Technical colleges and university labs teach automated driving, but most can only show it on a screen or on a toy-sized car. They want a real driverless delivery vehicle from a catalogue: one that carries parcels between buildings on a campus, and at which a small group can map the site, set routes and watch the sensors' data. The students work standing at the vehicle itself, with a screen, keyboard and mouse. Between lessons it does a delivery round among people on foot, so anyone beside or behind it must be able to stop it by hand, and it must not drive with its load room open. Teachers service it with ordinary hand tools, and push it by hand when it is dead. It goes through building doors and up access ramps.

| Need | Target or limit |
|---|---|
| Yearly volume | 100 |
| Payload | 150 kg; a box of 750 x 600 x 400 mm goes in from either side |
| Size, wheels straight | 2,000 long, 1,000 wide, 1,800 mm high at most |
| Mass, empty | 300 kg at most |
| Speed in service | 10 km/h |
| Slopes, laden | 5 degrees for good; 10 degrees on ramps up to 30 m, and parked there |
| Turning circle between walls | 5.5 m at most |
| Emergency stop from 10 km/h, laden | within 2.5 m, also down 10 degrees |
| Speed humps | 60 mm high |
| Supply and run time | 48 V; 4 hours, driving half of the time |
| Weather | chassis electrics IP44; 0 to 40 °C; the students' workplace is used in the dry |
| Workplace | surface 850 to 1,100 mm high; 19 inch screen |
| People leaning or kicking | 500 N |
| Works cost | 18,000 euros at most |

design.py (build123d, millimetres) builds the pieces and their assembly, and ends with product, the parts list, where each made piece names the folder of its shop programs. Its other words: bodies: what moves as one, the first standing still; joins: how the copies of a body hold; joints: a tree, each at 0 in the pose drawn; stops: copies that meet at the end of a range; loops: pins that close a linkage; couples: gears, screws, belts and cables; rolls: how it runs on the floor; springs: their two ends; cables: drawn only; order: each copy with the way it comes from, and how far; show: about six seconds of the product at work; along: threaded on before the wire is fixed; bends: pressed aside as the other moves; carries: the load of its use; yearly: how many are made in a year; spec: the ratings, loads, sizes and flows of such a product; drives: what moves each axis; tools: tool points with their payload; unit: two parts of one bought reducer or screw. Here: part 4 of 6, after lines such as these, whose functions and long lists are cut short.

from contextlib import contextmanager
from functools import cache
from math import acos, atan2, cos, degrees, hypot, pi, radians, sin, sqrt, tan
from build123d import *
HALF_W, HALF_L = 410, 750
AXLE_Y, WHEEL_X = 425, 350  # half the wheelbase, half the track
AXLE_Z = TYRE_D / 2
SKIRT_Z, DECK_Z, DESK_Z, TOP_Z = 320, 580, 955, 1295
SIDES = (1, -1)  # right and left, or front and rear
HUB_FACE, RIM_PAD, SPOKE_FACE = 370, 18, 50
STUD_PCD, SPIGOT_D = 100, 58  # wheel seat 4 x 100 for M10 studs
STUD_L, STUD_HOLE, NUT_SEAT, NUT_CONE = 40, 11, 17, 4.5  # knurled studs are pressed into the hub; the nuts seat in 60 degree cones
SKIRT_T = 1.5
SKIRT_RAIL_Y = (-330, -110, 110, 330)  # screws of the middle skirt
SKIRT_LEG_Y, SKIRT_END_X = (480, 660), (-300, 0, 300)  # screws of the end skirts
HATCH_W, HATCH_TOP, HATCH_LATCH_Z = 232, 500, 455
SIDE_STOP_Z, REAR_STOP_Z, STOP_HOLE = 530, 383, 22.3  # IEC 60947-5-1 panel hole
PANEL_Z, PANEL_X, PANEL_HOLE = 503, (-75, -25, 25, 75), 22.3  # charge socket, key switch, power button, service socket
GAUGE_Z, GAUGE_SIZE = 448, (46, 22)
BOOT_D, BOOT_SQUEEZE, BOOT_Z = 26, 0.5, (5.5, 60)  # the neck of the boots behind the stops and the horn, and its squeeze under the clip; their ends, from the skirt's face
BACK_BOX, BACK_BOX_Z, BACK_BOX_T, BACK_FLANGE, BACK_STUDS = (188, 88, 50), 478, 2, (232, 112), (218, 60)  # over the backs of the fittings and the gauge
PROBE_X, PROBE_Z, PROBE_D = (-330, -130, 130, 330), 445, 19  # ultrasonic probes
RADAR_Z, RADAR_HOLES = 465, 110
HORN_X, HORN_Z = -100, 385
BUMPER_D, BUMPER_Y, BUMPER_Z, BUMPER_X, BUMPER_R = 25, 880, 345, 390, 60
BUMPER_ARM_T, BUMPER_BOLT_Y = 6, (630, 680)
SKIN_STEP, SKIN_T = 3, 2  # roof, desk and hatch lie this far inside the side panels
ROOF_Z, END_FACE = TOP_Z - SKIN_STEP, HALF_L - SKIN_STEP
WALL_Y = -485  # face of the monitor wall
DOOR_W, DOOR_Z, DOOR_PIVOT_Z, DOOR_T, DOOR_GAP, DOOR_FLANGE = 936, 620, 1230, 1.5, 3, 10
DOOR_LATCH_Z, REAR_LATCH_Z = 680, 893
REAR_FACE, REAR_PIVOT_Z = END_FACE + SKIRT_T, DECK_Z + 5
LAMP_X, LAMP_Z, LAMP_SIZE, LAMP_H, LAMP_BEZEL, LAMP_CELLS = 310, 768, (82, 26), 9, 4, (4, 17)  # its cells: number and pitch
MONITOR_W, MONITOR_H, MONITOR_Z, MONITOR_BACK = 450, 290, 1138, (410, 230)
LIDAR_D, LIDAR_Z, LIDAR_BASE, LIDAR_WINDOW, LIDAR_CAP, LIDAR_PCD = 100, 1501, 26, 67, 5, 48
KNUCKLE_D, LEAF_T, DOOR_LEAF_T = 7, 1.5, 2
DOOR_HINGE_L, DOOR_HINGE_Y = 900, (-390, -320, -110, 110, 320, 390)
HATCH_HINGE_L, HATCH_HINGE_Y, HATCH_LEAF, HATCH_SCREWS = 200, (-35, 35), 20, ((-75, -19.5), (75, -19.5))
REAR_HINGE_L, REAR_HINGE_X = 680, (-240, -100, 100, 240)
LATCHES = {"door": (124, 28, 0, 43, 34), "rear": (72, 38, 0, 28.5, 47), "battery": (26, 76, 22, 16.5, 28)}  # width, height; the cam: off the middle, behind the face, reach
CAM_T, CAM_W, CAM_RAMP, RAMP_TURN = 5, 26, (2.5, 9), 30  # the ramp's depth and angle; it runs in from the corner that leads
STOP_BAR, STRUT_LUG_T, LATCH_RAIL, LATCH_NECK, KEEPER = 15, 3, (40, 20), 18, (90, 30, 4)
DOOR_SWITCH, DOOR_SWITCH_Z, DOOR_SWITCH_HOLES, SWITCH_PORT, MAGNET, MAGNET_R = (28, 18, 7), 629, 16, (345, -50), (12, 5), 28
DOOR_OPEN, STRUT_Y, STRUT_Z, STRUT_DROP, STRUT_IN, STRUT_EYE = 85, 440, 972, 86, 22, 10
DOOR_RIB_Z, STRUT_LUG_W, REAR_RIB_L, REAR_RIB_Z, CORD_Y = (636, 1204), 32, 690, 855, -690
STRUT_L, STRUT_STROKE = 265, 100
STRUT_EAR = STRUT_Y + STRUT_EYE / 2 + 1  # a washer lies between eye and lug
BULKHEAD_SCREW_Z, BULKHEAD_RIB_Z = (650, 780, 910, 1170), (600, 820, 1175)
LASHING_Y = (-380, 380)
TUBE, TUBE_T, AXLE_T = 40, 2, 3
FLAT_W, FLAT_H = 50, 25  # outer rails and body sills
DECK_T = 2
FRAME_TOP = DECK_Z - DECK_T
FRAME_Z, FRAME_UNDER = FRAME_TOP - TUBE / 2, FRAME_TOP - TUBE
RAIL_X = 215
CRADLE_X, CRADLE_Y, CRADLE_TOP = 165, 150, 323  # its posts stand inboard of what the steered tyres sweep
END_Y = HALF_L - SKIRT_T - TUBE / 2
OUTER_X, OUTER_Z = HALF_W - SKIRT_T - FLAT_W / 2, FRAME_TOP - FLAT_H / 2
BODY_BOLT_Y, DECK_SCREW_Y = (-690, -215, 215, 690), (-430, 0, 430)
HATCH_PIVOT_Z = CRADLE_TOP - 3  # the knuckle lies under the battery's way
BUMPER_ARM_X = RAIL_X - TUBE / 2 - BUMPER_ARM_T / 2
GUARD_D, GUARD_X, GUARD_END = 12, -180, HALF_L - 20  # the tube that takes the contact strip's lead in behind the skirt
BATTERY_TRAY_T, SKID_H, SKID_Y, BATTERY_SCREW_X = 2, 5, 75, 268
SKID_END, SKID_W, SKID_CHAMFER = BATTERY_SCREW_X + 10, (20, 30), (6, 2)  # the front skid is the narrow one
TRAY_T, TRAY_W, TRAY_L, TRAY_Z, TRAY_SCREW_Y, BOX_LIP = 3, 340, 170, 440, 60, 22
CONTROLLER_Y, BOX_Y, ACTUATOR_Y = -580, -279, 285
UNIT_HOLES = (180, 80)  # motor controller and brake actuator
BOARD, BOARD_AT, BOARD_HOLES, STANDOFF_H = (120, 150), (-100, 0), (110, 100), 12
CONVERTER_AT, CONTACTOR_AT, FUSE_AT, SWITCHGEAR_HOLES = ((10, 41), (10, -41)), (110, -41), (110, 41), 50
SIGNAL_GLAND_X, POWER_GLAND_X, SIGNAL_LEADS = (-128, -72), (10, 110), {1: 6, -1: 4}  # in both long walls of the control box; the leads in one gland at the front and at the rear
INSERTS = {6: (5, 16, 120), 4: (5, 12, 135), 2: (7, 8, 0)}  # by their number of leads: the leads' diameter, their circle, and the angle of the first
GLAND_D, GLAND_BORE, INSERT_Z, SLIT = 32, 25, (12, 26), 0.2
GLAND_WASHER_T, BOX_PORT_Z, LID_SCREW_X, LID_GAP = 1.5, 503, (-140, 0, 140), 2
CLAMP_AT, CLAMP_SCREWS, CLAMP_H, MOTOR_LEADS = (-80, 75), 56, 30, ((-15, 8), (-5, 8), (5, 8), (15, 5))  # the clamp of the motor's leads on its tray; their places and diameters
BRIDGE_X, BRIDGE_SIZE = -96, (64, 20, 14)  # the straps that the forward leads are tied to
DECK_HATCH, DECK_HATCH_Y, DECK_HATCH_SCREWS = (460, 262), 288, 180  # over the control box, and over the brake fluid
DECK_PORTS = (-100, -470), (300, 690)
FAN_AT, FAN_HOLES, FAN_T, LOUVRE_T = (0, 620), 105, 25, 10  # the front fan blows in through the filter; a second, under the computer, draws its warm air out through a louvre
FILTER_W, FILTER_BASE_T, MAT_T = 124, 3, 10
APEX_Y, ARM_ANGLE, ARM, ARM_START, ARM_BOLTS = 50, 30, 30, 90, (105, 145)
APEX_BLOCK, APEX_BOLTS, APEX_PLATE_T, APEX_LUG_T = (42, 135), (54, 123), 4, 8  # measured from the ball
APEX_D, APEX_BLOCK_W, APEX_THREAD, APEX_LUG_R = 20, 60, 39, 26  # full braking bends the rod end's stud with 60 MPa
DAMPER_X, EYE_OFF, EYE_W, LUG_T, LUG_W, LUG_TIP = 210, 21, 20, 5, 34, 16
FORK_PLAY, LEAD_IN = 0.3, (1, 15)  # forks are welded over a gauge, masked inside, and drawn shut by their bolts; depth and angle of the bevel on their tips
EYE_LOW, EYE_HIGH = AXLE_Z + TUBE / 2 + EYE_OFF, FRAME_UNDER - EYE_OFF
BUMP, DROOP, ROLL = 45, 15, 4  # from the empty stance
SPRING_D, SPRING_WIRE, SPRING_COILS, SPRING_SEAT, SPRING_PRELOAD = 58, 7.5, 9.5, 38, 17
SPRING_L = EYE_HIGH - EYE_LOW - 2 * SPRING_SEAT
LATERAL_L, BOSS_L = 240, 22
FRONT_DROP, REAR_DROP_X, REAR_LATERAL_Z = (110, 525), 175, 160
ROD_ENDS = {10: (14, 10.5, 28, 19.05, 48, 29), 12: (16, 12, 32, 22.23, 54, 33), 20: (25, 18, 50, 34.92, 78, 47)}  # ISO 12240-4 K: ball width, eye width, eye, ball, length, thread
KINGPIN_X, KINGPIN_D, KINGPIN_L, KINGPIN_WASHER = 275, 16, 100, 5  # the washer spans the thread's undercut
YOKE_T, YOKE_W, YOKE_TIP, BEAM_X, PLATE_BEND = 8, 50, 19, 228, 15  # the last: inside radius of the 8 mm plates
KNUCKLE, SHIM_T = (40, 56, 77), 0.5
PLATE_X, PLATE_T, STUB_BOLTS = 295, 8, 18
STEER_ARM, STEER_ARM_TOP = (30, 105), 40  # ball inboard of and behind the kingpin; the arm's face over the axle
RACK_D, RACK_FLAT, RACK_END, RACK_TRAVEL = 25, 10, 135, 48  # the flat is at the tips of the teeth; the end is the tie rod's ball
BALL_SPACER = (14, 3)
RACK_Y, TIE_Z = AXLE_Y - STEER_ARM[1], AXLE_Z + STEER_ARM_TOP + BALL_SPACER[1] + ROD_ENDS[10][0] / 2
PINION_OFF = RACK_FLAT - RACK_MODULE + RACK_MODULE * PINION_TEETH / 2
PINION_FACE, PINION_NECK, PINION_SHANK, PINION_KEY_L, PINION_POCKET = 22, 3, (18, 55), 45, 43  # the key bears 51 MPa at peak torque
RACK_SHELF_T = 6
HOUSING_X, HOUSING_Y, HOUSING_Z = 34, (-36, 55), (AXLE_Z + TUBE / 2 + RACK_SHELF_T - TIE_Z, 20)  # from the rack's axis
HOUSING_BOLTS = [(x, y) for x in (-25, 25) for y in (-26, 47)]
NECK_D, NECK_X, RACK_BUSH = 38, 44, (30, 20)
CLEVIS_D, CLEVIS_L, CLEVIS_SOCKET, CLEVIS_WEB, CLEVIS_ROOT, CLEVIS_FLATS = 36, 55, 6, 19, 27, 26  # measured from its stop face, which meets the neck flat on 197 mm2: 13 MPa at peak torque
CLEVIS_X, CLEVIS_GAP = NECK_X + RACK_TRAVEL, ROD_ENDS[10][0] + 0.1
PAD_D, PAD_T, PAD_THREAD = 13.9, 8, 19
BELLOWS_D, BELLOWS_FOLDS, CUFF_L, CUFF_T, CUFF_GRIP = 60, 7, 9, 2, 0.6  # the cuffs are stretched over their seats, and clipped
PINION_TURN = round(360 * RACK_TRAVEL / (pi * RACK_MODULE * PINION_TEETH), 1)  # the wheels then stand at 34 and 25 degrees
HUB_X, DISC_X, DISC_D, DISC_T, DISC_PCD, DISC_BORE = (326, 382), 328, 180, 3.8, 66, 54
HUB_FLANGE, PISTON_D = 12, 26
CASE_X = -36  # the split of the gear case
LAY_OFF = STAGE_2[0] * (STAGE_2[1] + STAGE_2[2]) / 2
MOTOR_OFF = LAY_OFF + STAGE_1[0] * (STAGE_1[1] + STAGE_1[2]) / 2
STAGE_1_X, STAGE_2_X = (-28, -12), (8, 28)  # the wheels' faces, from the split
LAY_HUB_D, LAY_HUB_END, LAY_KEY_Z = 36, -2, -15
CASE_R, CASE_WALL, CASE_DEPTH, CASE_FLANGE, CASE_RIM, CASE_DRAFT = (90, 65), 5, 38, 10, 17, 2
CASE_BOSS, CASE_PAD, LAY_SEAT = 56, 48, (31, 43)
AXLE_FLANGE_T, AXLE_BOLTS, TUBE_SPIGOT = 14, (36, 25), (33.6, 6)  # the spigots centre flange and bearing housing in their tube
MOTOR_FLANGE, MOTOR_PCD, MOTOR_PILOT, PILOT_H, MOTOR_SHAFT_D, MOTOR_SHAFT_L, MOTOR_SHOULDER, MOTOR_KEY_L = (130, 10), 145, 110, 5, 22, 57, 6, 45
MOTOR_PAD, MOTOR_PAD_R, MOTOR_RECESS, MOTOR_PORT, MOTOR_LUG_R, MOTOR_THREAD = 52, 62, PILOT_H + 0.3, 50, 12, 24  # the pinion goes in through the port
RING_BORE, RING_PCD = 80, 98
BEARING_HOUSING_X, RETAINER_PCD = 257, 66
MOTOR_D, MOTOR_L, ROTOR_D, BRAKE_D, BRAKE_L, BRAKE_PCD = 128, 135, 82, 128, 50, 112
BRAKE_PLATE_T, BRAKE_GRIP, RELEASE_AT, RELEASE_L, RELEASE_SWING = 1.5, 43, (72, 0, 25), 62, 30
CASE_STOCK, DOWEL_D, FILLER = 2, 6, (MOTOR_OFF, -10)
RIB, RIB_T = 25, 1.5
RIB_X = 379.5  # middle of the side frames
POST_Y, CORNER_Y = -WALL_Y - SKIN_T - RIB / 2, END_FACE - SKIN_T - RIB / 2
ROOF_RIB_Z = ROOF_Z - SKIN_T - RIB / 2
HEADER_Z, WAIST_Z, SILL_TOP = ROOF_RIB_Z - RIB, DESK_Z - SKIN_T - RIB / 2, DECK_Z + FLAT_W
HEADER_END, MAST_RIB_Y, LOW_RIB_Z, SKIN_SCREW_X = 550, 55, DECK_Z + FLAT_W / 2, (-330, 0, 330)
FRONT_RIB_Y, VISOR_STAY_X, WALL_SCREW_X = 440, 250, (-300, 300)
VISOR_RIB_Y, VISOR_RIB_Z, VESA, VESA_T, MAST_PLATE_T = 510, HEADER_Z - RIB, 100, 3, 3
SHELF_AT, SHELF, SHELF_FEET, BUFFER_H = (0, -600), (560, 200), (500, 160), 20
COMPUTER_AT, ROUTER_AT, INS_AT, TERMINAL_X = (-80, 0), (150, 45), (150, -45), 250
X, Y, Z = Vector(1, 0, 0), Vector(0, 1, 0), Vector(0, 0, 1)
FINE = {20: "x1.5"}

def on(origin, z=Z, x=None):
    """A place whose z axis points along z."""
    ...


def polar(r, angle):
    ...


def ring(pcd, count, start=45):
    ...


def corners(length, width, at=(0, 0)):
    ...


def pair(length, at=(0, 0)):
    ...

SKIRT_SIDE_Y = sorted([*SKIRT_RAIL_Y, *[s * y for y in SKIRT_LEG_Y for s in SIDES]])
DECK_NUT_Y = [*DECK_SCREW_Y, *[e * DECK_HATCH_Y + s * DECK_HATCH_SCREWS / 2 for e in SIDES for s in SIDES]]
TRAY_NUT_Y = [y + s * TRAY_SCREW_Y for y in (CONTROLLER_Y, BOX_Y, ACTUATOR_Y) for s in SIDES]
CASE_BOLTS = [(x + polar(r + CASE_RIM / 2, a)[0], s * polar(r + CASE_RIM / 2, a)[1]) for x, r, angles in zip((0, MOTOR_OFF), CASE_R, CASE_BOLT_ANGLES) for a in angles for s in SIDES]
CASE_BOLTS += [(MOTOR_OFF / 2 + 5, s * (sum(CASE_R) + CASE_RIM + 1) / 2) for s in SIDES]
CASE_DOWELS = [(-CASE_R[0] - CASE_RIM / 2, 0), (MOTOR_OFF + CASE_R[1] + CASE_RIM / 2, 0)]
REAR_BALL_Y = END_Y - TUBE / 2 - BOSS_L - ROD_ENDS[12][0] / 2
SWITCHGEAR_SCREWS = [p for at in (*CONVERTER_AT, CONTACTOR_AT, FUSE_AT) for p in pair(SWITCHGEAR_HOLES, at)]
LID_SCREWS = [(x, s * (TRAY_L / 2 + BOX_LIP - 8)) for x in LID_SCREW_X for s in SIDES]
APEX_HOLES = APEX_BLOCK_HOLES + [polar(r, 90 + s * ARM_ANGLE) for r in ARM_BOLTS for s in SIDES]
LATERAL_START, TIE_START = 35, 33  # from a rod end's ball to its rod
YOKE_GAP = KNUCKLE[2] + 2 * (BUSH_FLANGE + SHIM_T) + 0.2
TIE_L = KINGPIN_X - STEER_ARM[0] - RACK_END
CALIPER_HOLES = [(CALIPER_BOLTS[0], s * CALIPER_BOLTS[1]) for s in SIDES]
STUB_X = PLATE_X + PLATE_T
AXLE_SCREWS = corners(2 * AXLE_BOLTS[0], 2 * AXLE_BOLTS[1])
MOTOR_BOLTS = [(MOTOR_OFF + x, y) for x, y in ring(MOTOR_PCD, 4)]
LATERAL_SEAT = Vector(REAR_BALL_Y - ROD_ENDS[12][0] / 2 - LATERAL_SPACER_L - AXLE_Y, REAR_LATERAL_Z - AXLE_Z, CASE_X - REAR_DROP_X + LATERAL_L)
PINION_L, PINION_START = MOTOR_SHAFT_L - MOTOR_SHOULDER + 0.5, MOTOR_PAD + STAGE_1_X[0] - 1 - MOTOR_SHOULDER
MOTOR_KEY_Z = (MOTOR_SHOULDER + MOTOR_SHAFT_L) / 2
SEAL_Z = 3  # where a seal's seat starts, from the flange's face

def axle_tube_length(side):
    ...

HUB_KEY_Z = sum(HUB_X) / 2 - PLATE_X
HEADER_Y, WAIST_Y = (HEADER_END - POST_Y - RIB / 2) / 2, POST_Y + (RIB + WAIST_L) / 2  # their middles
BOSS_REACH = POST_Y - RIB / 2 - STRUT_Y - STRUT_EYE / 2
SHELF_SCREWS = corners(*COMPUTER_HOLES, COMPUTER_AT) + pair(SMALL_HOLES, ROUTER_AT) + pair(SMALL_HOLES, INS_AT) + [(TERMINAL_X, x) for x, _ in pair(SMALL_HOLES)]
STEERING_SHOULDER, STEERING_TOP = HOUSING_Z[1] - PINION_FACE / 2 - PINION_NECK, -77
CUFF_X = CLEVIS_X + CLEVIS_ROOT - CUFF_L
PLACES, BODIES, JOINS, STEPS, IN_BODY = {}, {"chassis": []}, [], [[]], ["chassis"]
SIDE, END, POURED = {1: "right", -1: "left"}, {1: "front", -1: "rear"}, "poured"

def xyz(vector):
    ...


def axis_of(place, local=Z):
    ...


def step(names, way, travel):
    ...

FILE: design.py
def put(piece, places, way=None, travel=40, body=None, **joins):
    """Puts in one copy, or a list of them. They come from way (a list: its moves, outward), or along their own z; joins name what they are welded, pressed or glued to."""
    names, steps = [], {}
    for place in places if isinstance(places, list) else [places]:
        PLACES.setdefault(piece, []).append(place)
        names.append(f"{piece}-{len(PLACES[piece])}")
        steps.setdefault(tuple(xyz(axis_of(place))) if way is None else None, []).append(names[-1])
    BODIES.setdefault(body or IN_BODY[-1], []).extend(names)
    JOINS.extend([name, other, kind] for kind, others in joins.items() for name in names for other in ([others] if isinstance(others, str) else others))
    STEPS[-1].extend(step(together, come or way, travel) for come, together in steps.items())
    return names if isinstance(places, list) else names[0]


@contextmanager
def moving(body):
    IN_BODY.append(body)
    yield
    IN_BODY.pop()


@contextmanager
def group(name, way, travel=40, **more):
    """What is built aside, and put in as one."""
    STEPS.append([])
    yield
    steps = STEPS.pop()
    STEPS[-1] += [{"group": name, "steps": steps}, {**step(["@" + name], way, travel), **more}]


@contextmanager
def unit(way, travel=40):
    """The parts of one bought unit."""
    STEPS.append([])
    yield
    names = [name for part in STEPS.pop() for name in part["put"]]
    STEPS[-1].append(step(names, way, travel))


def spots(frame, points, z=0, way=Z):
    return [frame * on((*p, z), way) for p in points]


def screw(d, length, places, grip=None, kind="Cap", sunk=0, lock="thread lock"):
    """Screws: with lock nuts if they go through a grip, else locked in their threads. sunk: how deep their heads lie in a tube."""
    put(f"{kind} screw M{d}x{length}" + ("" if grip else f", {lock}"), places, travel=length + sunk + 5)
    if grip:
        put(f"Lock nut M{d}", [place * on((0, 0, -grip), -Z) for place in places], travel=length - grip + 5)


def skin_screws(places):
    screw(5, 16, places, kind="Button")


def rivet_nuts(host, places):
    put("Rivet nut M5", places, travel=20, crimp=host)


def bearing(size, place, inner, outer, way=None, inner_on=(), outer_in=()):
    with unit(axis_of(place) if way is None else way, 120):
        put(f"Bearing {size} inner ring", place, body=inner, press=inner_on)
        put(f"Bearing {size} outer ring", place, body=outer, press=outer_in)


def rod_end(d, ball, toward, pin, body, ball_body, nut_at):
    """A rod end whose stud points from its ball toward its rod, with its jam nut."""
    place = on(ball, -toward, pin.cross(-toward))
    with group(f"rod end M{d} {len(PLACES.get(f'Rod end M{d}', [])) + 1}", -toward, 40):
        with unit(Z):
            put(f"Rod end M{d}", place, body=body)
            put(f"Rod end ball M{d}", place, body=ball_body)
        put(f"Jam nut M{d}{FINE.get(d, '')}", place * on((0, 0, -nut_at)), toward, body=body)


def link(name, piece, d, start, balls, pin, ball_bodies):
    """A rod with a rod end in each end."""
    way = (balls[1] - balls[0]).normalized()
    put(piece, on(balls[0] + way * start, way), body=name)
    for ball, toward, ball_body in zip(balls, (way, -way), ball_bodies):
        rod_end(d, ball, toward, pin, name, ball_body, start)


HOME = Location()
JOINTS, LOOPS, SPRINGS, BENDS = [], [], [], []


def joint(name, kind, on_body, at, axis, moves=None, **more):
    JOINTS.append({"name": name, "type": kind, "on": on_body, "moves": moves or name, "at": xyz(at), "axis": xyz(axis), **more})


def ball_loop(a, b, at):
    LOOPS.append({"between": [a, b], "type": "ball", "at": xyz(at), "axis": [0, 0, 1]})


# ---- Chassis frame, welded in a jig

rails = {s: put("Main rail", on((s * RAIL_X, 0, FRAME_Z), Z, Y)) for s in SIDES}
for s in SIDES:
    put("Crush sleeve", [on((s * RAIL_X, y, FRAME_Z), s * X) for y in BUMPER_BOLT_Y], travel=50, weld=rails[s])
cross = {y: put("Cross tube", Pos(0, y, FRAME_Z), travel=60, weld=rails.values()) for y in (-AXLE_Y, -CRADLE_Y, CRADLE_Y, AXLE_Y, FRONT_DROP[1])}
for y in (CRADLE_Y, AXLE_Y, FRONT_DROP[1]):
    put("Cable bridge", Pos(BRIDGE_X, y, FRAME_UNDER - BRIDGE_SIZE[2] - TUBE_T), -Z, weld=cross[y])
ends = {e: put("End tube", on((0, e * END_Y, FRAME_Z), Z, e * X), e * Y, weld=rails.values()) for e in SIDES}
outer, cradle = {}, {}
for s in SIDES:
    riggers = put("Outrigger", [Pos(s * (RAIL_X + TUBE / 2 + OUTER_X - FLAT_W / 2) / 2, e * CRADLE_Y, FRAME_Z) for e in SIDES], s * X, weld=rails[s])
    outer[s] = put("Outer rail", on((s * OUTER_X, 0, OUTER_Z), Z, s * Y), s * X, weld=[*riggers, *ends.values()])
    posts = [put("Cradle post", on((s * CRADLE_X, e * CRADLE_Y, (FRAME_UNDER + CRADLE_TOP - TUBE) / 2), X, Z), -Z, weld=cross[e * CRADLE_Y]) for e in SIDES]
    cradle[s] = put("Cradle rail", on((s * CRADLE_X, 0, CRADLE_TOP - TUBE / 2), Z, Y), -Z, 60, weld=posts)
keel = put("Keel", Pos(0, 0, CRADLE_TOP - TUBE / 2), -Z, 60, weld=cradle.values())
APEX_FORK, EYE_FORK = ROD_ENDS[APEX_D][0] + FORK_PLAY, EYE_W + FORK_PLAY
put("Apex lug", [on((s * APEX_FORK / 2, 0, AXLE_Z), s * X, s * Y) for s in SIDES], -Z, 60, weld=keel)
tray = put("Battery tray", Pos(0, 0, CRADLE_TOP), X, 2 * HALF_W, weld=cradle.values())
put("Battery stop", Pos(-SKID_END, 0, CRADLE_TOP + BATTERY_TRAY_T), weld=tray)
FRONT_BALL_Y = FRONT_DROP[1] - TUBE / 2 - BOSS_L - ROD_ENDS[12][0] / 2
LATERAL_BALL = {1: Vector(FRONT_DROP[0], FRONT_BALL_Y, AXLE_Z), -1: Vector(REAR_DROP_X, -REAR_BALL_Y, REAR_LATERAL_Z)}  # on the frame
BALL_SEAT = BOSS_L + ROD_ENDS[12][0] / 2
for e, y, holder in ((1, FRONT_DROP[1], cross[FRONT_DROP[1]]), (-1, -END_Y, ends[-1])):
    ball = LATERAL_BALL[e]
    post = put(f"{END[e].title()} drop post", on((ball.X, y, (FRAME_UNDER + ball.Z - TUBE / 2) / 2), X, Z), -Z, weld=holder)
    put("Lateral boss", on(ball + Y * e * BALL_SEAT, -e * Y), weld=post)
put("Stop bracket", on((0, SKIRT_T - HALF_L, REAR_STOP_Z), Y), -X, weld="Rear drop post-1")


def damper_lugs(s, e, z, up, holder):
    put("Damper lug", [on((s * DAMPER_X, e * AXLE_Y + f * EYE_FORK / 2, z), f * Y, -f * up * X) for f in SIDES], -up * Z, weld=holder)


for s in SIDES:
    for e in SIDES:
        damper_lugs(s, e, EYE_HIGH, 1, rails[s])

for s in SIDES:
    rivet_nuts(rails[s], spots(HOME, [(s * RAIL_X, y) for y in DECK_NUT_Y], FRAME_TOP) + spots(HOME, [(s * RAIL_X, y) for y in TRAY_NUT_Y], FRAME_UNDER, -Z))
    rivet_nuts(outer[s], [on((s * (HALF_W - SKIRT_T), y, OUTER_Z), s * X) for y in SKIRT_SIDE_Y])
    rivet_nuts(ends[s], spots(HOME, [(x, s * END_Y) for x in REAR_HINGE_X], FRAME_TOP) + [on((x, s * (HALF_L - SKIRT_T), FRAME_Z), s * Y) for x in SKIRT_END_X])
BATTERY_Z, BATTERY_SCREWS = CRADLE_TOP + BATTERY_TRAY_T, corners(2 * BATTERY_SCREW_X, 2 * SKID_Y)
put("Clinch nut M5", spots(HOME, BATTERY_SCREWS, CRADLE_TOP, -Z), travel=10, press=tray)
put("Clinch nut M5", spots(HOME, [(s * (HALF_W - HATCH_LEAF), y) for s in SIDES for y in HATCH_HINGE_Y], BATTERY_Z), travel=10, press=tray)

# ---- Dampers

for e in SIDES:
    for s in SIDES:
        name, axle = f"{END[e]} {SIDE[s]} damper", f"{END[e]} axle"
        top, foot = on((s * DAMPER_X, e * AXLE_Y, EYE_HIGH), -Z), Pos(s * DAMPER_X, e * AXLE_Y, EYE_LOW)
        with group(name, -Z):
            with unit(Z):
                damper = put("Damper body", top, body=name)
                put("Damper ball", top)
            spring = put("Spring", foot * Pos(0, 0, SPRING_SEAT), -Z, SPRING_L, body=name)
            with unit(-Z, SPRING_L):
                put("Damper rod", foot, body=name + " rod")
                BENDS.append([put("Damper buffer", foot, body=name + " rod"), damper])
                put("Damper ball", foot, body=axle)
        screw(10, 45, [on(top.position + Y * (EYE_FORK / 2 + LUG_T), Y)], EYE_FORK + 2 * LUG_T)
        joint(name, "ball", "chassis", top.position, Z)
        joint(name + " rod", "slide", name, foot.position, Z, range=[-DROOP, BUMP])
        ball_loop(name + " rod", axle, foot.position)
        SPRINGS.append({"copy": spring, "from": [name, xyz(top.position - Z * SPRING_SEAT)], "to": [name + " rod", xyz(foot.position + Z * SPRING_SEAT)]})

# ---- Battery and controllers

put("Battery", Pos(0, 0, BATTERY_Z), (1, 0, 0), 2 * HALF_W)
screw(5, 12, spots(HOME, BATTERY_SCREWS, BATTERY_Z + SKID_H))
BOX, CLAMP = Pos(0, BOX_Y, TRAY_Z), Pos(0, CONTROLLER_Y, TRAY_Z) * Pos(*CLAMP_AT, TRAY_T)
BOX_RIM, OPEN_GLANDS = Pos(0, BOX_Y, FRAME_UNDER), []
with group("control box", -Z, 120):
    box = put("Control box", BOX)
    put("Standoff M3x12", spots(BOX, corners(*BOARD_HOLES, BOARD_AT)), -Z, travel=20, press=box)
    put("Clinch nut M5", spots(BOX, LID_SCREWS, FRAME_UNDER - TRAY_Z - TRAY_T, -Z), travel=10, press=box)
    put("Corner seal", [BOX * on((a * TRAY_W / 2, b * TRAY_L / 2, 0), Z, (a + b, b - a, 0)) for a in SIDES for b in SIDES], POURED, glue=box)
    put("Control board", BOX * Pos(*BOARD_AT, STANDOFF_H), travel=120)
    screw(3, 10, spots(BOX, corners(*BOARD_HOLES, BOARD_AT), STANDOFF_H + 1.6), lock="nylon patch")
    for piece, at in zip(("Converter 24 V", "Converter 12 V", "Contactor", "Fuse block"), (*CONVERTER_AT, CONTACTOR_AT, FUSE_AT)):
        put(piece, BOX * Pos(*at, TRAY_T), travel=120)
    screw(5, 12, spots(BOX, SWITCHGEAR_SCREWS, 0, -Z))
    for count, places, walls in ((2, POWER_GLAND_X, SIDES), *[(SIGNAL_LEADS[e], SIGNAL_GLAND_X, [e]) for e in SIDES]):
        ports = [BOX * on((x, e * TRAY_L / 2, BOX_PORT_Z - TRAY_Z), e * Y) for x in places for e in walls]
        seats = [port * Pos(0, 0, 0.8 * GLAND_WASHER_T) for port in ports]
        put("Gland washer", ports, travel=15)
        glands = put("Cable gland", seats, travel=15)
        put(f"Panel nut M{GLAND_D}", [port * on((0, 0, -TRAY_T), -Z) for port in ports], travel=10)
        OPEN_GLANDS += [(count, seat, gland) for seat, gland in zip(seats, glands)]
    put("Lid seal", BOX_RIM, glue=box)
for piece, y in (("Motor controller", CONTROLLER_Y), ("Brake actuator", ACTUATOR_Y)):
    with group(piece.lower(), -Z, 120):
        put("Unit tray", Pos(0, y, TRAY_Z))
        if y == CONTROLLER_Y:
            put("Cable clamp", CLAMP)
            screw(5, 40, spots(CLAMP, pair(CLAMP_SCREWS), CLAMP_H), CLAMP_H + TRAY_T)
        put(piece, Pos(0, y, TRAY_Z + TRAY_T), travel=120)
        screw(5, 12, spots(Pos(0, y, TRAY_Z), corners(*UNIT_HOLES), 0, -Z))
screw(5, 16, spots(HOME, [(s * RAIL_X, y) for s in SIDES for y in TRAY_NUT_Y], FRAME_UNDER - TRAY_T, -Z))
# The harness is plugged in from above; then the glands and the lid are closed.
for count, seat, gland in OPEN_GLANDS:
    put(f"Gland insert {count}x{INSERTS[count][0]}", seat, travel=20, press=gland)
put("Lid spacer", spots(BOX_RIM, LID_SCREWS), travel=10)
put("Control lid", BOX_RIM * Pos(0, 0, LID_GAP), travel=60)
screw(5, 12, spots(BOX_RIM, LID_SCREWS, LID_GAP + SKIN_T), kind="Button")

# ---- Axles

BUMP_ANGLE, DROOP_ANGLE = (round(degrees(travel / (AXLE_Y - APEX_Y)), 1) for travel in (BUMP, DROOP))
GEARS = on((CASE_X, -AXLE_Y, AXLE_Z), X, -Y)
CASES = {s: on(GEARS.position, s * X, -Y) for s in SIDES}
MOTOR = GEARS * Pos(MOTOR_OFF, 0, -MOTOR_PAD)
TAIL = MOTOR * on((0, 0, -MOTOR_L), -Z)
RACK_AT = Pos(0, RACK_Y, TIE_Z)
STEERING = RACK_AT * on((0, PINION_OFF, HOUSING_Z[1]), -Z, -Y)
TIE_BALLS = {s: [Vector(s * x, RACK_Y, TIE_Z) for x in (RACK_END, RACK_END + TIE_L)] for s in SIDES}


def wheel_at(s, e, x):
    return on((s * x, e * AXLE_Y, AXLE_Z), s * X)


def axle_arm(s, e, holder):
    lean = polar(1, ARM_ANGLE)
    frame = on((0, e * APEX_Y, AXLE_Z), s * e * Z, (s * lean[1], e * lean[0], 0))
    arm = put("Axle arm", frame, -e * Y, weld=holder)
    put("Arm sleeve", spots(frame, [(r, 0) for r in ARM_BOLTS]), weld=arm)


def apex(e):
    """Joins the two arms of an axle to the rod end on which it swings."""
    frame = on((0, e * APEX_Y, AXLE_Z), Z, e * X)
    with group(f"{END[e]} apex", -e * Y, 60):
        put("Apex block", frame)
        rod_end(APEX_D, frame.position, e * Y, X, IN_BODY[-1], "chassis", APEX_BLOCK[0])
    for s in SIDES:
        put("Apex plate", frame * Pos(0, 0, s * (ARM + APEX_PLATE_T) / 2), s * Z)
    screw(8, 50, spots(frame, APEX_HOLES, ARM / 2 + APEX_PLATE_T), ARM + 2 * APEX_PLATE_T)


def hub_parts(piece, s, e):
    """A hub with its studs and its brake disc."""
    frame = wheel_at(s, e, 0)
    hub = put(piece, wheel_at(s, e, HUB_X[0]))
    put("Wheel stud M10", spots(frame, ring(STUD_PCD, 4), HUB_FACE - HUB_FLANGE, -Z), travel=STUD_L + 5, press=hub)
    put("Brake disc", wheel_at(s, e, DISC_X), -s * X)
    screw(6, 16, spots(frame, ring(DISC_PCD, 4, 0), DISC_X, -Z), kind="Button")
    return hub


def caliper(s, e):
    put("Brake caliper", wheel_at(s, e, STUB_X), Y, 60)
    screw(8, 20, spots(wheel_at(s, e, PLATE_X), CALIPER_HOLES, 0, -Z))


def steering_gear():
    housing = put("Rack housing", RACK_AT)
    along = lambda s, x: RACK_AT * on((s * x, 0, 0), s * X, -Y)
    put("Rack bush", [along(s, NECK_X - 1) for s in SIDES], press=housing)
    put("Rack", RACK_AT * on((0, 0, 0), X, -Z), travel=160, body="rack")
    back = RACK_AT * on((0, -RACK_D / 2 - PAD_T - 0.03, 0), -Y)
    put("Rack pad", back)
    put("Set screw M16x25", back * Pos(0, 0, 25))
    put("Jam nut M16", RACK_AT * on((0, HOUSING_Y[0], 0), -Y))
    for s in SIDES:
        tie = f"{SIDE[s]} tie rod"
        with moving("rack"):
            clevis = put("Rack end", along(s, CLEVIS_X))
            screw(8, 30, [along(s, CLEVIS_X + CLEVIS_WEB)], sunk=CLEVIS_L - CLEVIS_WEB)
        with group(f"{SIDE[s]} bellows", s * X, 120):
            with unit(s * X):
                bellows = put("Rack bellows", along(s, NECK_X), press=housing)
                cuff = put("Rack bellows cuff", along(s, CUFF_X), body="rack", press=clevis)
            put("Ear clip 42", along(s, NECK_X - CUFF_L), -s * X, clamp=bellows)
            put("Ear clip 40", along(s, CUFF_X), body="rack", clamp=cuff)
        with group(tie, s * X, 40):
            link(tie, "Tie rod", 10, TIE_START, TIE_BALLS[s], Z, ("rack", f"{SIDE[s]} knuckle"))
        with moving("rack"):
            screw(10, 40, [Pos(TIE_BALLS[s][0] + Z * CLEVIS_FLATS / 2)], CLEVIS_FLATS)
        BENDS.extend([bellows, other] for other in [*BODIES["rack"][BODIES["rack"].index(clevis):], BODIES[tie][1]])


def front_axle():
    beam = put("Front beam", Pos(0, AXLE_Y, AXLE_Z))
    for s in SIDES:
        put("Yoke", on((s * KINGPIN_X, AXLE_Y, AXLE_Z), Z, s * X), s * X, weld=beam)
        damper_lugs(s, 1, EYE_LOW, -1, beam)
        axle_arm(s, 1, beam)
    put("Lateral boss", on(LATERAL_BALL[1] - X * LATERAL_L - Y * BALL_SEAT, Y), weld=beam)
    put("Rack shelf", RACK_AT * Pos(0, 0, HOUSING_Z[0]), weld=beam)
    apex(1)
    for s in SIDES:
        knuckle, wheel, tie = f"{SIDE[s]} knuckle", f"front {SIDE[s]} wheel", f"{SIDE[s]} tie rod"
        kingpin = on((s * KINGPIN_X, AXLE_Y, AXLE_Z), Z, s * X)
        with moving(knuckle), group(knuckle, s * X, 60):
            seat = put("Knuckle block", kingpin)
            put("Kingpin bush", [kingpin * on((0, 0, f * KNUCKLE[2] / 2), f * Z) for f in SIDES], travel=20, press=seat)
            put(f"{SIDE[s].title()} knuckle plate", Pos(s * PLATE_X, AXLE_Y, AXLE_Z), s * X)
            put("Stub axle", wheel_at(s, 1, STUB_X))
            screw(8, 35, spots(wheel_at(s, 1, STUB_X), corners(2 * STUB_BOLTS, 2 * STUB_BOLTS), PLATE_T))
        put("Kingpin shim", [kingpin * on((0, 0, f * (YOKE_GAP / 2 - SHIM_T)), f * Z) for f in SIDES], Y, 60)
        put("Kingpin", kingpin * Pos(0, 0, YOKE_GAP / 2 + YOKE_T), travel=KINGPIN_L + 25)
        under = kingpin * on((0, 0, -YOKE_GAP / 2 - YOKE_T), -Z)
        put("Thick washer M12", under)
        put("Nut M12, thread lock", under * Pos(0, 0, KINGPIN_WASHER))
        with moving(wheel), group(f"front {SIDE[s]} hub", s * X, 100):
            hub = hub_parts("Front hub", s, 1)
            bearing("6204", wheel_at(s, 1, HUB_X[0]), knuckle, wheel, -s * X, outer_in=hub)
            put("Bearing spacer", wheel_at(s, 1, HUB_X[0] + 14), travel=60, body=knuckle)
            bearing("6204", wheel_at(s, 1, HUB_X[1] - 14), knuckle, wheel, outer_in=hub)
        with moving(knuckle):
            put("Small washer M16", wheel_at(s, 1, HUB_X[1]))
            put("Lock nut M16", wheel_at(s, 1, HUB_X[1] + 2.5))
            caliper(s, 1)
            put("Ball spacer", Pos(s * (RACK_END + TIE_L), RACK_Y, AXLE_Z + STEER_ARM_TOP))
        joint(knuckle, "hinge", "front axle", kingpin.position, Z)
        joint(wheel, "hinge", knuckle, kingpin.position, -X)
        joint(tie, "ball", "rack", TIE_BALLS[s][0], X)
        ball_loop(tie, knuckle, TIE_BALLS[s][1])
    with group("steering gear", Z, 100):
        steering_gear()
    with group("steering drive", Z, 60):
        with unit(Z):
            put("Steering motor", STEERING)
            put("Steering motor shaft", STEERING, body="steering")
        with moving("steering"):
            with group("steering pinion", -Z, 60):
                pinion = STEERING * Pos(0, 0, STEERING_SHOULDER)
                put("Steering pinion", pinion)
                put("Key 6x6x45", pinion * on((PINION_SHANK[0] / 2 - 3.5, 0, -PINION_SHANK[1] / 2), X, Z), travel=10)
            screw(6, 40, [STEERING * on((0, 0, STEERING_TOP), -Z)])
    screw(6, 60, spots(RACK_AT, HOUSING_BOLTS, HOUSING_Z[0] - RACK_SHELF_T, -Z))
    for s in SIDES:
        with moving(f"{SIDE[s]} knuckle"):
            screw(10, 40, [Pos(TIE_BALLS[s][1] + Z * ROD_ENDS[10][0] / 2)], ROD_ENDS[10][0] + BALL_SPACER[1] + PLATE_T)


def drive_motor():
    with unit(Z):
        put("Drive motor stator", MOTOR)
        put("Drive motor rotor", MOTOR, body="motor")
    with moving("motor"):
        shoulder = MOTOR * Pos(0, 0, MOTOR_SHOULDER)
        put("Key 6x6x45", MOTOR * on((MOTOR_SHAFT_D / 2 - 3.5, 0, MOTOR_KEY_Z), X, Z), travel=10)
        put("Motor pinion", shoulder, travel=60)
        put("Large washer M6", shoulder * Pos(0, 0, PINION_L))
        screw(6, 16, [shoulder * Pos(0, 0, PINION_L + 2)])
        put("Key 6x6x14", TAIL * on((6, 0, 13), X, Z), travel=10)
    pivot = TAIL * Pos(RELEASE_AT)
    with unit(-X):
        brake = put("Parking brake", TAIL)
        put("Parking brake disc", TAIL, body="motor")
        lever = put("Parking brake lever", pivot, body="brake release")
    screw(6, 55, spots(TAIL, ring(BRAKE_PCD, 3, 60), BRAKE_GRIP))
    joint("brake release", "hinge", "rear axle", pivot.position, Z, range=[0, RELEASE_SWING], holds_by=[lever, brake])


def rear_axle():
    left = put("Left gear case", CASES[-1])
    lay = GEARS * Pos(LAY_OFF, 0, 0)
    with moving("layshaft"), group("layshaft", X, 100):
        shaft = put("Layshaft", lay)
        put("Key 6x6x22", lay * on((6.5, 0, LAY_KEY_Z), X, Z), travel=10)
        put("Lay gear", lay * Pos(0, 0, STAGE_1_X[0]), -X)
        put("Lay spacer", lay * Pos(0, 0, -LAY_SEAT[0]), -X)
        bearing("6203", lay * on((0, 0, -LAY_SEAT[0]), -Z), "layshaft", "rear axle", inner_on=shaft)
    with moving("drive"), group("differential", X, 120):
        with unit(Z):
            carrier = put("Differential case", GEARS)
            put("Differential planet", [GEARS * on((0, 0, 0), s * Y) for s in SIDES])
            for s in SIDES:
                put("Differential side gear", CASES[s], body=f"rear {SIDE[s]} wheel")
        put("Final gear", GEARS * Pos(0, 0, STAGE_2_X[0]), travel=60)
        screw(6, 30, spots(GEARS, ring(RING_PCD, 6, 30), STAGE_2_X[1]))
        for s in SIDES:
            bearing("6006", CASES[s] * Pos(0, 0, CASE_DEPTH), "drive", "rear axle", inner_on=carrier)
    bearing("6203", lay * Pos(0, 0, LAY_SEAT[0]), "layshaft", "rear axle", inner_on=shaft)
    put("Dowel 6x16", spots(GEARS, CASE_DOWELS, -8), press=left)
    put("Right gear case", CASES[1], travel=80)
    screw(6, 20, spots(GEARS, CASE_BOLTS, CASE_FLANGE))
    with group("drive motor", -X, 80):
        drive_motor()
    screw(8, 25, spots(CASES[-1], MOTOR_BOLTS, MOTOR_PAD + MOTOR_FLANGE[1]))
    put("Filler plug", GEARS * Pos(*FILLER, CASE_PAD))
    for s in SIDES:
        wheel, seat = f"rear {SIDE[s]} wheel", CASES[s] * Pos(0, 0, CASE_BOSS)
        with group(f"{SIDE[s]} axle tube", s * X, 40):
            foot = put("Axle flange", seat)
            length = axle_tube_length(s)
            tube_copy = put(f"{SIDE[s].title()} axle tube", Pos(s * (BEARING_HOUSING_X - length / 2), -AXLE_Y, AXLE_Z), s * X, weld=foot)
            put("Bearing housing", wheel_at(s, -1, BEARING_HOUSING_X), weld=tube_copy)
            damper_lugs(s, -1, EYE_LOW, -1, tube_copy)
            axle_arm(s, -1, tube_copy)
            put("Shaft seal", seat * on((0, 0, 7 - SEAL_Z), -Z), travel=20, press=foot)
        screw(8, 30, spots(seat, AXLE_SCREWS, AXLE_FLANGE_T))
        face = wheel_at(s, -1, PLATE_X)
        with moving(wheel), group(f"{SIDE[s]} half shaft", s * X, HALF_W):
            half = put(f"{SIDE[s].title()} half shaft", face)
            bearing("6205", face * Pos(0, 0, -15), wheel, "rear axle", inner_on=half)
        put("Retainer plate", face, travel=120)
        screw(6, 20, spots(face, ring(RETAINER_PCD, 4), PLATE_T))
        with moving(wheel):
            put("Hub spacer", face, travel=120)
            put("Key 6x6x32", face * on((7.5, 0, HUB_KEY_Z), X, Z), travel=10)
            with group(f"rear {SIDE[s]} hub", s * X, 100):
                hub_parts("Rear hub", s, -1)
            put("Washer M16", wheel_at(s, -1, HUB_X[1]))
            put("Lock nut M16", wheel_at(s, -1, HUB_X[1] + 3))
        caliper(s, -1)
        joint(wheel, "hinge", "rear axle", face.position, -X)
    apex(-1)


joint("steering", "hinge", "front axle", STEERING.position, Z, range=[-PINION_TURN, PINION_TURN])
joint("rack", "slide", "front axle", RACK_AT.position, X, range=[-RACK_TRAVEL, RACK_TRAVEL])
for name, off in (("drive", 0), ("layshaft", LAY_OFF), ("motor", MOTOR_OFF)):
    joint(name, "hinge", "rear axle", GEARS.position - Y * off, -X)

for e, build in ((1, front_axle), (-1, rear_axle)):
    axle, lateral = f"{END[e]} axle", f"{END[e]} lateral rod"
    balls = [LATERAL_BALL[e], LATERAL_BALL[e] - X * LATERAL_L]
    with group(lateral, -Z, 60):
        link(lateral, "Lateral rod", 12, LATERAL_START, balls, Y, ("chassis", axle))
    screw(12, 35, [on(balls[0] - Y * e * ROD_ENDS[12][0] / 2, -e * Y)])
    with moving(axle):
        with group(axle, -Z if e > 0 else [-Z * 40, Y * 10, -Z * 200], 200):
            build()
        if e < 0:
            put("Lateral spacer", CASES[-1] * on(LATERAL_SEAT, X), -Z)
        screw(12, 35 if e > 0 else 50, [on(balls[1] + Y * e * ROD_ENDS[12][0] / 2, e * Y)])
        for s in SIDES:
            bolt = on((s * DAMPER_X, e * AXLE_Y + EYE_FORK / 2 + LUG_T, EYE_LOW), Y)
            put("Cap screw M10x45", bolt, [Y * 65, Z * 60, s * X * 300])
            put("Lock nut M10", bolt * on((0, 0, -EYE_FORK - 2 * LUG_T), -Z), [-Y * 35, Z * 60, s * X * 300])
    screw(APEX_D, 70, [on((APEX_FORK / 2 + APEX_LUG_T, e * APEX_Y, AXLE_Z), X)], APEX_FORK + 2 * APEX_LUG_T)
    pitch = [-DROOP_ANGLE, BUMP_ANGLE] if e > 0 else [-BUMP_ANGLE, DROOP_ANGLE]
    joint(axle, "ball", "chassis", (0, e * APEX_Y, AXLE_Z), Z, range={"tilt": [-ROLL, ROLL], "lean": pitch, "turn": [-1, 1]})
    joint(lateral, "ball", "chassis", balls[0], X)
    ball_loop(lateral, axle, balls[1])

# ---- Skirts, with what is mounted in them


def through_panel(piece, place, t, nut):
    copy = put(piece, place, travel=60)
    put(f"Panel nut M{nut}", place * on((0, 0, -t), -Z), travel=50)
    return copy


def boot(fitting, place):
    cover = put("Switch boot", place, -axis_of(place), 50, press=fitting)
    put(f"Ear clip {BOOT_D}", place * on((0, 0, 0.5 - BOOT_Z[0]), -Z), travel=BOOT_Z[1], clamp=cover)


def stop_button(place):
    with unit(axis_of(place), 60):
        button = put("Stop button", place)
        put("Stop button head", place)
    put("Panel nut M22", place * on((0, 0, -SKIRT_T), -Z), travel=50)
    boot(button, place)


def back_box():
    put("Lid spacer", spots(BACK, corners(*BACK_STUDS)), travel=20)
    with group("back box", Y, 60):
        box = put("Back box", BACK)
        put("Back box seal", BACK * on((0, 0, LID_GAP), -Z), glue=box)
        for k, port in enumerate(spots(BACK, [(x, BACK_BOX_Z - PANEL_Z) for x in PANEL_X], LID_GAP + BACK_BOX[2] + BACK_BOX_T)):
            put("Grommet 20" if k else "Twin grommet 20", port, travel=15, snap=box)
    put("Lock nut M4", spots(BACK, corners(*BACK_STUDS), LID_GAP + BACK_BOX_T + 0.05), travel=12)


def hinge(name, lid_copy, kind, frame, screws=()):
    """A lid's piano hinge, which is welded or screwed on; frame is on the pin, with z out of the lid. Gives the fixed leaf."""
    with unit(-axis_of(frame)):
        put(f"{kind.title()} hinge moving leaf", frame, body=name, weld=() if screws else lid_copy)
        leaf = put(f"{kind.title()} hinge fixed leaf", frame)
    if screws:
        with moving(name):
            screw(4, 10, spots(frame, screws), SKIRT_T + LEAF_T, kind="Button")
    return leaf


def latch(name, lid_copy, kind, frame, latch_y):
    """Gives the place of its barrel."""
    barrel = frame * Pos(0, latch_y - LATCHES[kind][2], 0)
    with unit(axis_of(frame), 60):
        put(f"{kind.title()} latch", frame * Pos(0, latch_y, 0), body=name, snap=lid_copy)
        put(f"{kind.title()} latch barrel", barrel, body=name + " latch")
    joint(name + " latch", "hinge", name, barrel.position, axis_of(frame), range=[0, 90])
    return barrel


def latch_cam(name, kind, barrel):
    back = barrel * on((0, 0, -LATCHES[kind][3] - CAM_T), -Z)
    with moving(name + " latch"):
        tongue = put(f"{kind.title()} cam", barrel * Pos(0, 0, -LATCHES[kind][3]), axis_of(back))
        put("Large washer M4", back)
        screw(4, 8, [back * Pos(0, 0, 1)], kind="Button")
        if kind == "door":
            put("Magnet 12x5", back * Pos(0, MAGNET_R), glue=tongue)


def lid_joint(name, frame, angle, **more):
    joint(name, "hinge", "chassis", frame.position, -axis_of(frame, X), range=[0, angle], after={name + " latch": 90}, **more)


BACK = on((0, SKIRT_T - HALF_L, BACK_BOX_Z), Y)
for e in SIDES:
    face = lambda x, z: on((x, e * HALF_L, z), e * Y)
    with group(f"{END[e]} skirt", e * Y, 320):
        skirt = put(f"{END[e].title()} skirt", on((0, e * HALF_L, SKIRT_Z), Z, e * X))
        if e > 0:
            put("Radar", face(0, RADAR_Z))
            screw(5, 10, spots(face(0, RADAR_Z), pair(RADAR_HOLES), -SKIRT_T, -Z), kind="Button")
            boot(through_panel("Horn", face(HORN_X, HORN_Z), SKIRT_T, 22), face(HORN_X, HORN_Z))
        else:
            put("Clinch stud M4x12", spots(BACK, corners(*BACK_STUDS), -SKIRT_T), -Y, 20, press=skirt)
            for piece, x in zip(("Charge socket", "Key switch", "Power button", "Service socket"), PANEL_X):
                through_panel(piece, face(x, PANEL_Z), SKIRT_T, 22)
            put("Battery gauge", face(0, GAUGE_Z), snap=skirt)
            back_box()
            stop_button(face(0, REAR_STOP_Z))
        put("Ultrasonic probe", [face(x, PROBE_Z) for x in PROBE_X], snap=skirt)
    skin_screws([face(x, FRAME_Z) for x in SKIRT_END_X] + [on((s * HALF_W, e * y, OUTER_Z), s * X) for s in SIDES for y in SKIRT_LEG_Y])
for s in SIDES:
    name, frame = f"{SIDE[s]} battery hatch", on((s * HALF_W, 0, HATCH_PIVOT_Z), s * X, -s * Y)
    with group(f"{SIDE[s]} skirt", s * X, 80):
        skirt = put("Side skirt", on((s * HALF_W, 0, SKIRT_Z), s * X, s * Y))
        put("Hatch stop", on((s * (HALF_W - SKIRT_T - STOP_BAR / 2), 0, HATCH_TOP), Z, Y), -s * X, weld=skirt)
        stop_button(on((s * HALF_W, 0, SIDE_STOP_Z), s * X))
    skin_screws([on((s * HALF_W, y, OUTER_Z), s * X) for y in SKIRT_RAIL_Y])
    with group(name, [-Z * 15, s * X * 60]):
        hatch = put("Battery hatch", frame, body=name)
        hinge(name, hatch, "battery", frame, HATCH_SCREWS)
        latch_cam(name, "battery", latch(name, hatch, "battery", frame, HATCH_PIVOT_Z - HATCH_LATCH_Z))
    screw(5, 8, spots(HOME, [(s * (HALF_W - HATCH_LEAF), y) for y in HATCH_HINGE_Y], CRADLE_TOP - LEAF_T, -Z), kind="Button")
    lid_joint(name, frame, 175, holds_by="hand")  # its latch holds it shut; open, it hangs by its weight, out of the battery's way

# ---- Bumper

with group("bumper", -Z, 120):
    bar = put("Bumper bar", Pos(0, BUMPER_Y, BUMPER_Z))
    put("Bumper arm", [on((s * BUMPER_ARM_X, HALF_L, BUMPER_Z), X, Y) for s in SIDES], -Y, weld=bar)
    put("Lead guard", on((GUARD_X, BUMPER_Y, BUMPER_Z), Y), -Y, weld=bar)
    put("Contact strip", Pos(0, BUMPER_Y, BUMPER_Z), Y, 160, glue=bar)
screw(8, 60, [on((s * (BUMPER_ARM_X - BUMPER_ARM_T / 2), y, FRAME_Z), -s * X) for s in SIDES for y in BUMPER_BOLT_Y], TUBE + BUMPER_ARM_T)

# ---- Deck, with the computer's shelf and the rear hatch

SHELF_Z = DECK_Z + BUFFER_H
ON_SHELF = Pos(*SHELF_AT, SHELF_Z + TRAY_T)
with group("deck", Z, 60):
    deck = put("Deck", Pos(0, 0, FRAME_TOP))
    put("Grommet 30", spots(HOME, DECK_PORTS, DECK_Z), travel=15, snap=deck)
    put("Grommet 20", spots(HOME, pair(2 * SWITCH_PORT[0], (0, SWITCH_PORT[1])), DECK_Z), travel=15, snap=deck)
    put("Fan", [Pos(*FAN_AT, DECK_Z), on((*SHELF_AT, FRAME_TOP), -Z)])
    put("Fan guard", Pos(*FAN_AT, DECK_Z + FAN_T))
    intake = on((*FAN_AT, FRAME_TOP), -Z)
    filter_base = put("Filter base", intake)
    screw(4, 40, spots(HOME, corners(FAN_HOLES, FAN_HOLES, FAN_AT), DECK_Z + FAN_T + 1.6), 1.6 + FAN_T + DECK_T + FILTER_BASE_T)
    put("Fan louvre", on((*SHELF_AT, FRAME_TOP - FAN_T), -Z))
    screw(4, 45, spots(HOME, corners(FAN_HOLES, FAN_HOLES, SHELF_AT), DECK_Z), DECK_T + FAN_T + LOUVRE_T)
    put("Buffer", spots(HOME, corners(*SHELF_FEET, SHELF_AT), DECK_Z))
    screw(6, 10, spots(HOME, corners(*SHELF_FEET, SHELF_AT), FRAME_TOP, -Z))
skin_screws(spots(HOME, [(s * RAIL_X, y) for s in SIDES for y in DECK_SCREW_Y] + [(x, END_Y) for x in REAR_HINGE_X], DECK_Z))
for e in SIDES:
    put("Deck hatch", Pos(0, e * DECK_HATCH_Y, DECK_Z))
    skin_screws(spots(Pos(0, e * DECK_HATCH_Y, DECK_Z), corners(2 * RAIL_X, DECK_HATCH_SCREWS), DECK_T))

with group("equipment shelf", Z, 40):
    put("Equipment shelf", Pos(*SHELF_AT, SHELF_Z))
    for piece, at in (("Computer", COMPUTER_AT), ("Router", ROUTER_AT), ("Inertial unit", INS_AT), ("Terminal block", (TERMINAL_X, 0))):
        put(piece, ON_SHELF * Pos(*at))
    screw(4, 10, spots(ON_SHELF, SHELF_SCREWS, -TRAY_T, -Z))
screw(6, 10, spots(ON_SHELF, corners(*SHELF_FEET)))
REAR_HATCH, REAR_RIB_Y = on((0, -REAR_FACE, REAR_PIVOT_Z), -Y, -X), SKIRT_T + STOP_BAR / 2 - REAR_FACE
with group("rear hatch", Z, 40):
    hatch = put("Rear hatch", REAR_HATCH, body="rear hatch")
    put("Hatch rib", Pos(0, REAR_RIB_Y, REAR_RIB_Z), Y, body="rear hatch", weld=hatch)
    hinge("rear hatch", hatch, "rear", REAR_HATCH)
    latch_cam("rear hatch", "rear", latch("rear hatch", hatch, "rear", REAR_HATCH, REAR_PIVOT_Z - REAR_LATCH_Z))
    with moving("rear hatch"):
        for place in spots(REAR_HATCH, pair(2 * LAMP_X, (0, REAR_PIVOT_Z - LAMP_Z))):
            through_panel("Tail lamp", place, SKIRT_T, 16)
skin_screws(spots(HOME, [(x, -END_Y) for x in REAR_HINGE_X], DECK_Z + LEAF_T))
lid_joint("rear hatch", REAR_HATCH, 90, holds_by="hand")  # its latch holds it shut; open, it lies level on its stay cord

# ---- Body

MONITOR = on((0, WALL_Y, MONITOR_Z), -Y)
LIDAR = Pos(0, 0, LIDAR_Z)
RIB_OUT, RIB_IN = RIB_X + RIB / 2, RIB_X - RIB / 2
CORD_X = RIB_IN - BOSS_REACH - STRUT_EYE / 2


def lashing_points(s):
    return [on((s * RIB_IN, y, LOW_RIB_Z), -s * X, Z) for y in LASHING_Y]


def hinge_screws(s, under=0):
    return spots(HOME, [(s * RIB_X, y) for y in DOOR_HINGE_Y], HEADER_Z - RIB / 2 - under, -Z)


def body_frame():
    sills, headers, door_posts, waists = {}, {}, {}, {}
    low = put("End rib", on((0, CORNER_Y, LOW_RIB_Z), Y))
    for s in SIDES:
        upright = lambda y, top, way: on((s * RIB_X, y, (SILL_TOP + top - RIB / 2) / 2), way * X, Z)
        sills[s] = put("Sill", on((s * RIB_X, 0, DECK_Z + FLAT_W / 2), Z, s * Y), s * X, weld=low)
        for e in SIDES:
            post = door_posts[s, e] = put("Door post", upright(e * POST_Y, HEADER_Z, e), Z, weld=sills[s])
            corner = put("Corner post", upright(e * CORNER_Y, WAIST_Z, s), Z, weld=sills[s])
            waists[s, e] = put("Waist rail", on((s * RIB_X, e * WAIST_Y, WAIST_Z), s * e * Z, e * Y), Z, weld=[post, corner])
            put("Strut boss", on((s * RIB_X, e * (POST_Y - RIB / 2), STRUT_Z), -e * Y), weld=post)
        put("Door keeper", on((s * RIB_IN, 0, SILL_TOP), -s * X, -s * Y), weld=sills[s])
        put("Strut boss", on((s * RIB_IN, CORD_Y, WAIST_Z), -s * X), weld=waists[s, -1])
        headers[s] = put("Header", on((s * RIB_X, HEADER_Y, HEADER_Z), Z, Y), Z, weld=[door_posts[s, e] for e in SIDES])
    rear = put("End rib", Pos(0, -CORNER_Y, WAIST_Z), weld=[waists[s, -1] for s in SIDES])
    front = put("End rib", on((0, CORNER_Y, WAIST_Z), Y), weld=[waists[s, 1] for s in SIDES])
    wall = put("Wall rib", Pos(0, -POST_Y, WAIST_Z), Y, weld=[door_posts[s, -1] for s in SIDES])
    put("Visor rib", Pos(0, VISOR_RIB_Y, VISOR_RIB_Z), -Z, weld=headers.values())
    rear_top = put("Rear roof rib", Pos(0, -POST_Y, ROOF_RIB_Z), weld=headers.values())
    front_top = put("Front roof rib", Pos(0, FRONT_RIB_Y, ROOF_RIB_Z), weld=headers.values())
    middle = put("Mast rib", [Pos(0, e * MAST_RIB_Y, ROOF_RIB_Z) for e in SIDES], weld=headers.values())
    mast_plate = put("Mast plate", Pos(0, 0, ROOF_Z - SKIN_T - MAST_PLATE_T), weld=middle)
    put("Grommet 24", Pos(0, 0, ROOF_Z - SKIN_T), travel=15, snap=mast_plate)
    for holder, y, z in ((rear, -CORNER_Y, WAIST_Z), (rear_top, -POST_Y, ROOF_RIB_Z), (front_top, FRONT_RIB_Y, ROOF_RIB_Z)):
        rivet_nuts(holder, spots(HOME, [(x, y) for x in SKIN_SCREW_X], z + RIB / 2))
    for holder, z in ((front, WAIST_Z), (low, LOW_RIB_Z)):
        rivet_nuts(holder, [on((x, CORNER_Y + RIB / 2, z), Y) for x in SKIN_SCREW_X])
    for holder, z in ((wall, WAIST_Z), (rear_top, ROOF_RIB_Z)):
        rivet_nuts(holder, [on((s * VESA / 2, RIB / 2 - POST_Y, z), Y) for s in SIDES])
    rivet_nuts(rear_top, [on((x, -POST_Y - RIB / 2, ROOF_RIB_Z), -Y) for x in WALL_SCREW_X])
    for s in SIDES:
        put("Rivet nut M8", spots(HOME, [(s * RIB_X, y) for y in BODY_BOLT_Y], DECK_Z, -Z) + lashing_points(s), travel=25, crimp=sills[s])
        for e in SIDES:
            rivet_nuts(door_posts[s, e], [on((s * RIB_X, e * (POST_Y - RIB / 2), z), -e * Y) for z in BULKHEAD_SCREW_Z])
        rivet_nuts(headers[s], hinge_screws(s))
        put("Door seal", on((s * RIB_OUT, 0, DOOR_PIVOT_Z), s * X, s * Y), glue=[sills[s], door_posts[s, 1], door_posts[s, -1]])
    put("Hatch seal", on((0, -CORNER_Y - RIB / 2, REAR_PIVOT_Z), -Y), glue=rear)


def gas_spring(s, e, high):
    """With its pin in the door's lug."""
    name, strut, low = f"{SIDE[s]} door", f"{SIDE[s]} {END[e]} gas spring", Vector(s * RIB_X, e * STRUT_Y, STRUT_Z)
    down, ear = (low - high).normalized(), on((high.X, e * STRUT_EAR, high.Z), -e * Y)
    put("Washer M5", ear, travel=12, body=name)
    with unit(-s * X):
        put("Gas spring tube", on(high, down, Y.cross(down)), body=strut)
        put("Gas spring rod", on(low, -down, Y.cross(-down)), body=strut + " rod")
    put("Shoulder screw 6x10", on(high - Y * e * STRUT_EYE / 2, -e * Y), travel=24, body=name)
    put("Nut M5, thread lock", ear * on((0, 0, -STRUT_LUG_T), -Z), body=name)
    joint(strut, "hinge", name, high, Y)
    joint(strut + " rod", "slide", strut, low, down, range=[round(length - (low - high).length, 1) for length in (STRUT_L - STRUT_STROKE, STRUT_L)])
    LOOPS.append({"between": [strut + " rod", "chassis"], "at": xyz(low), "axis": [0, 1, 0]})
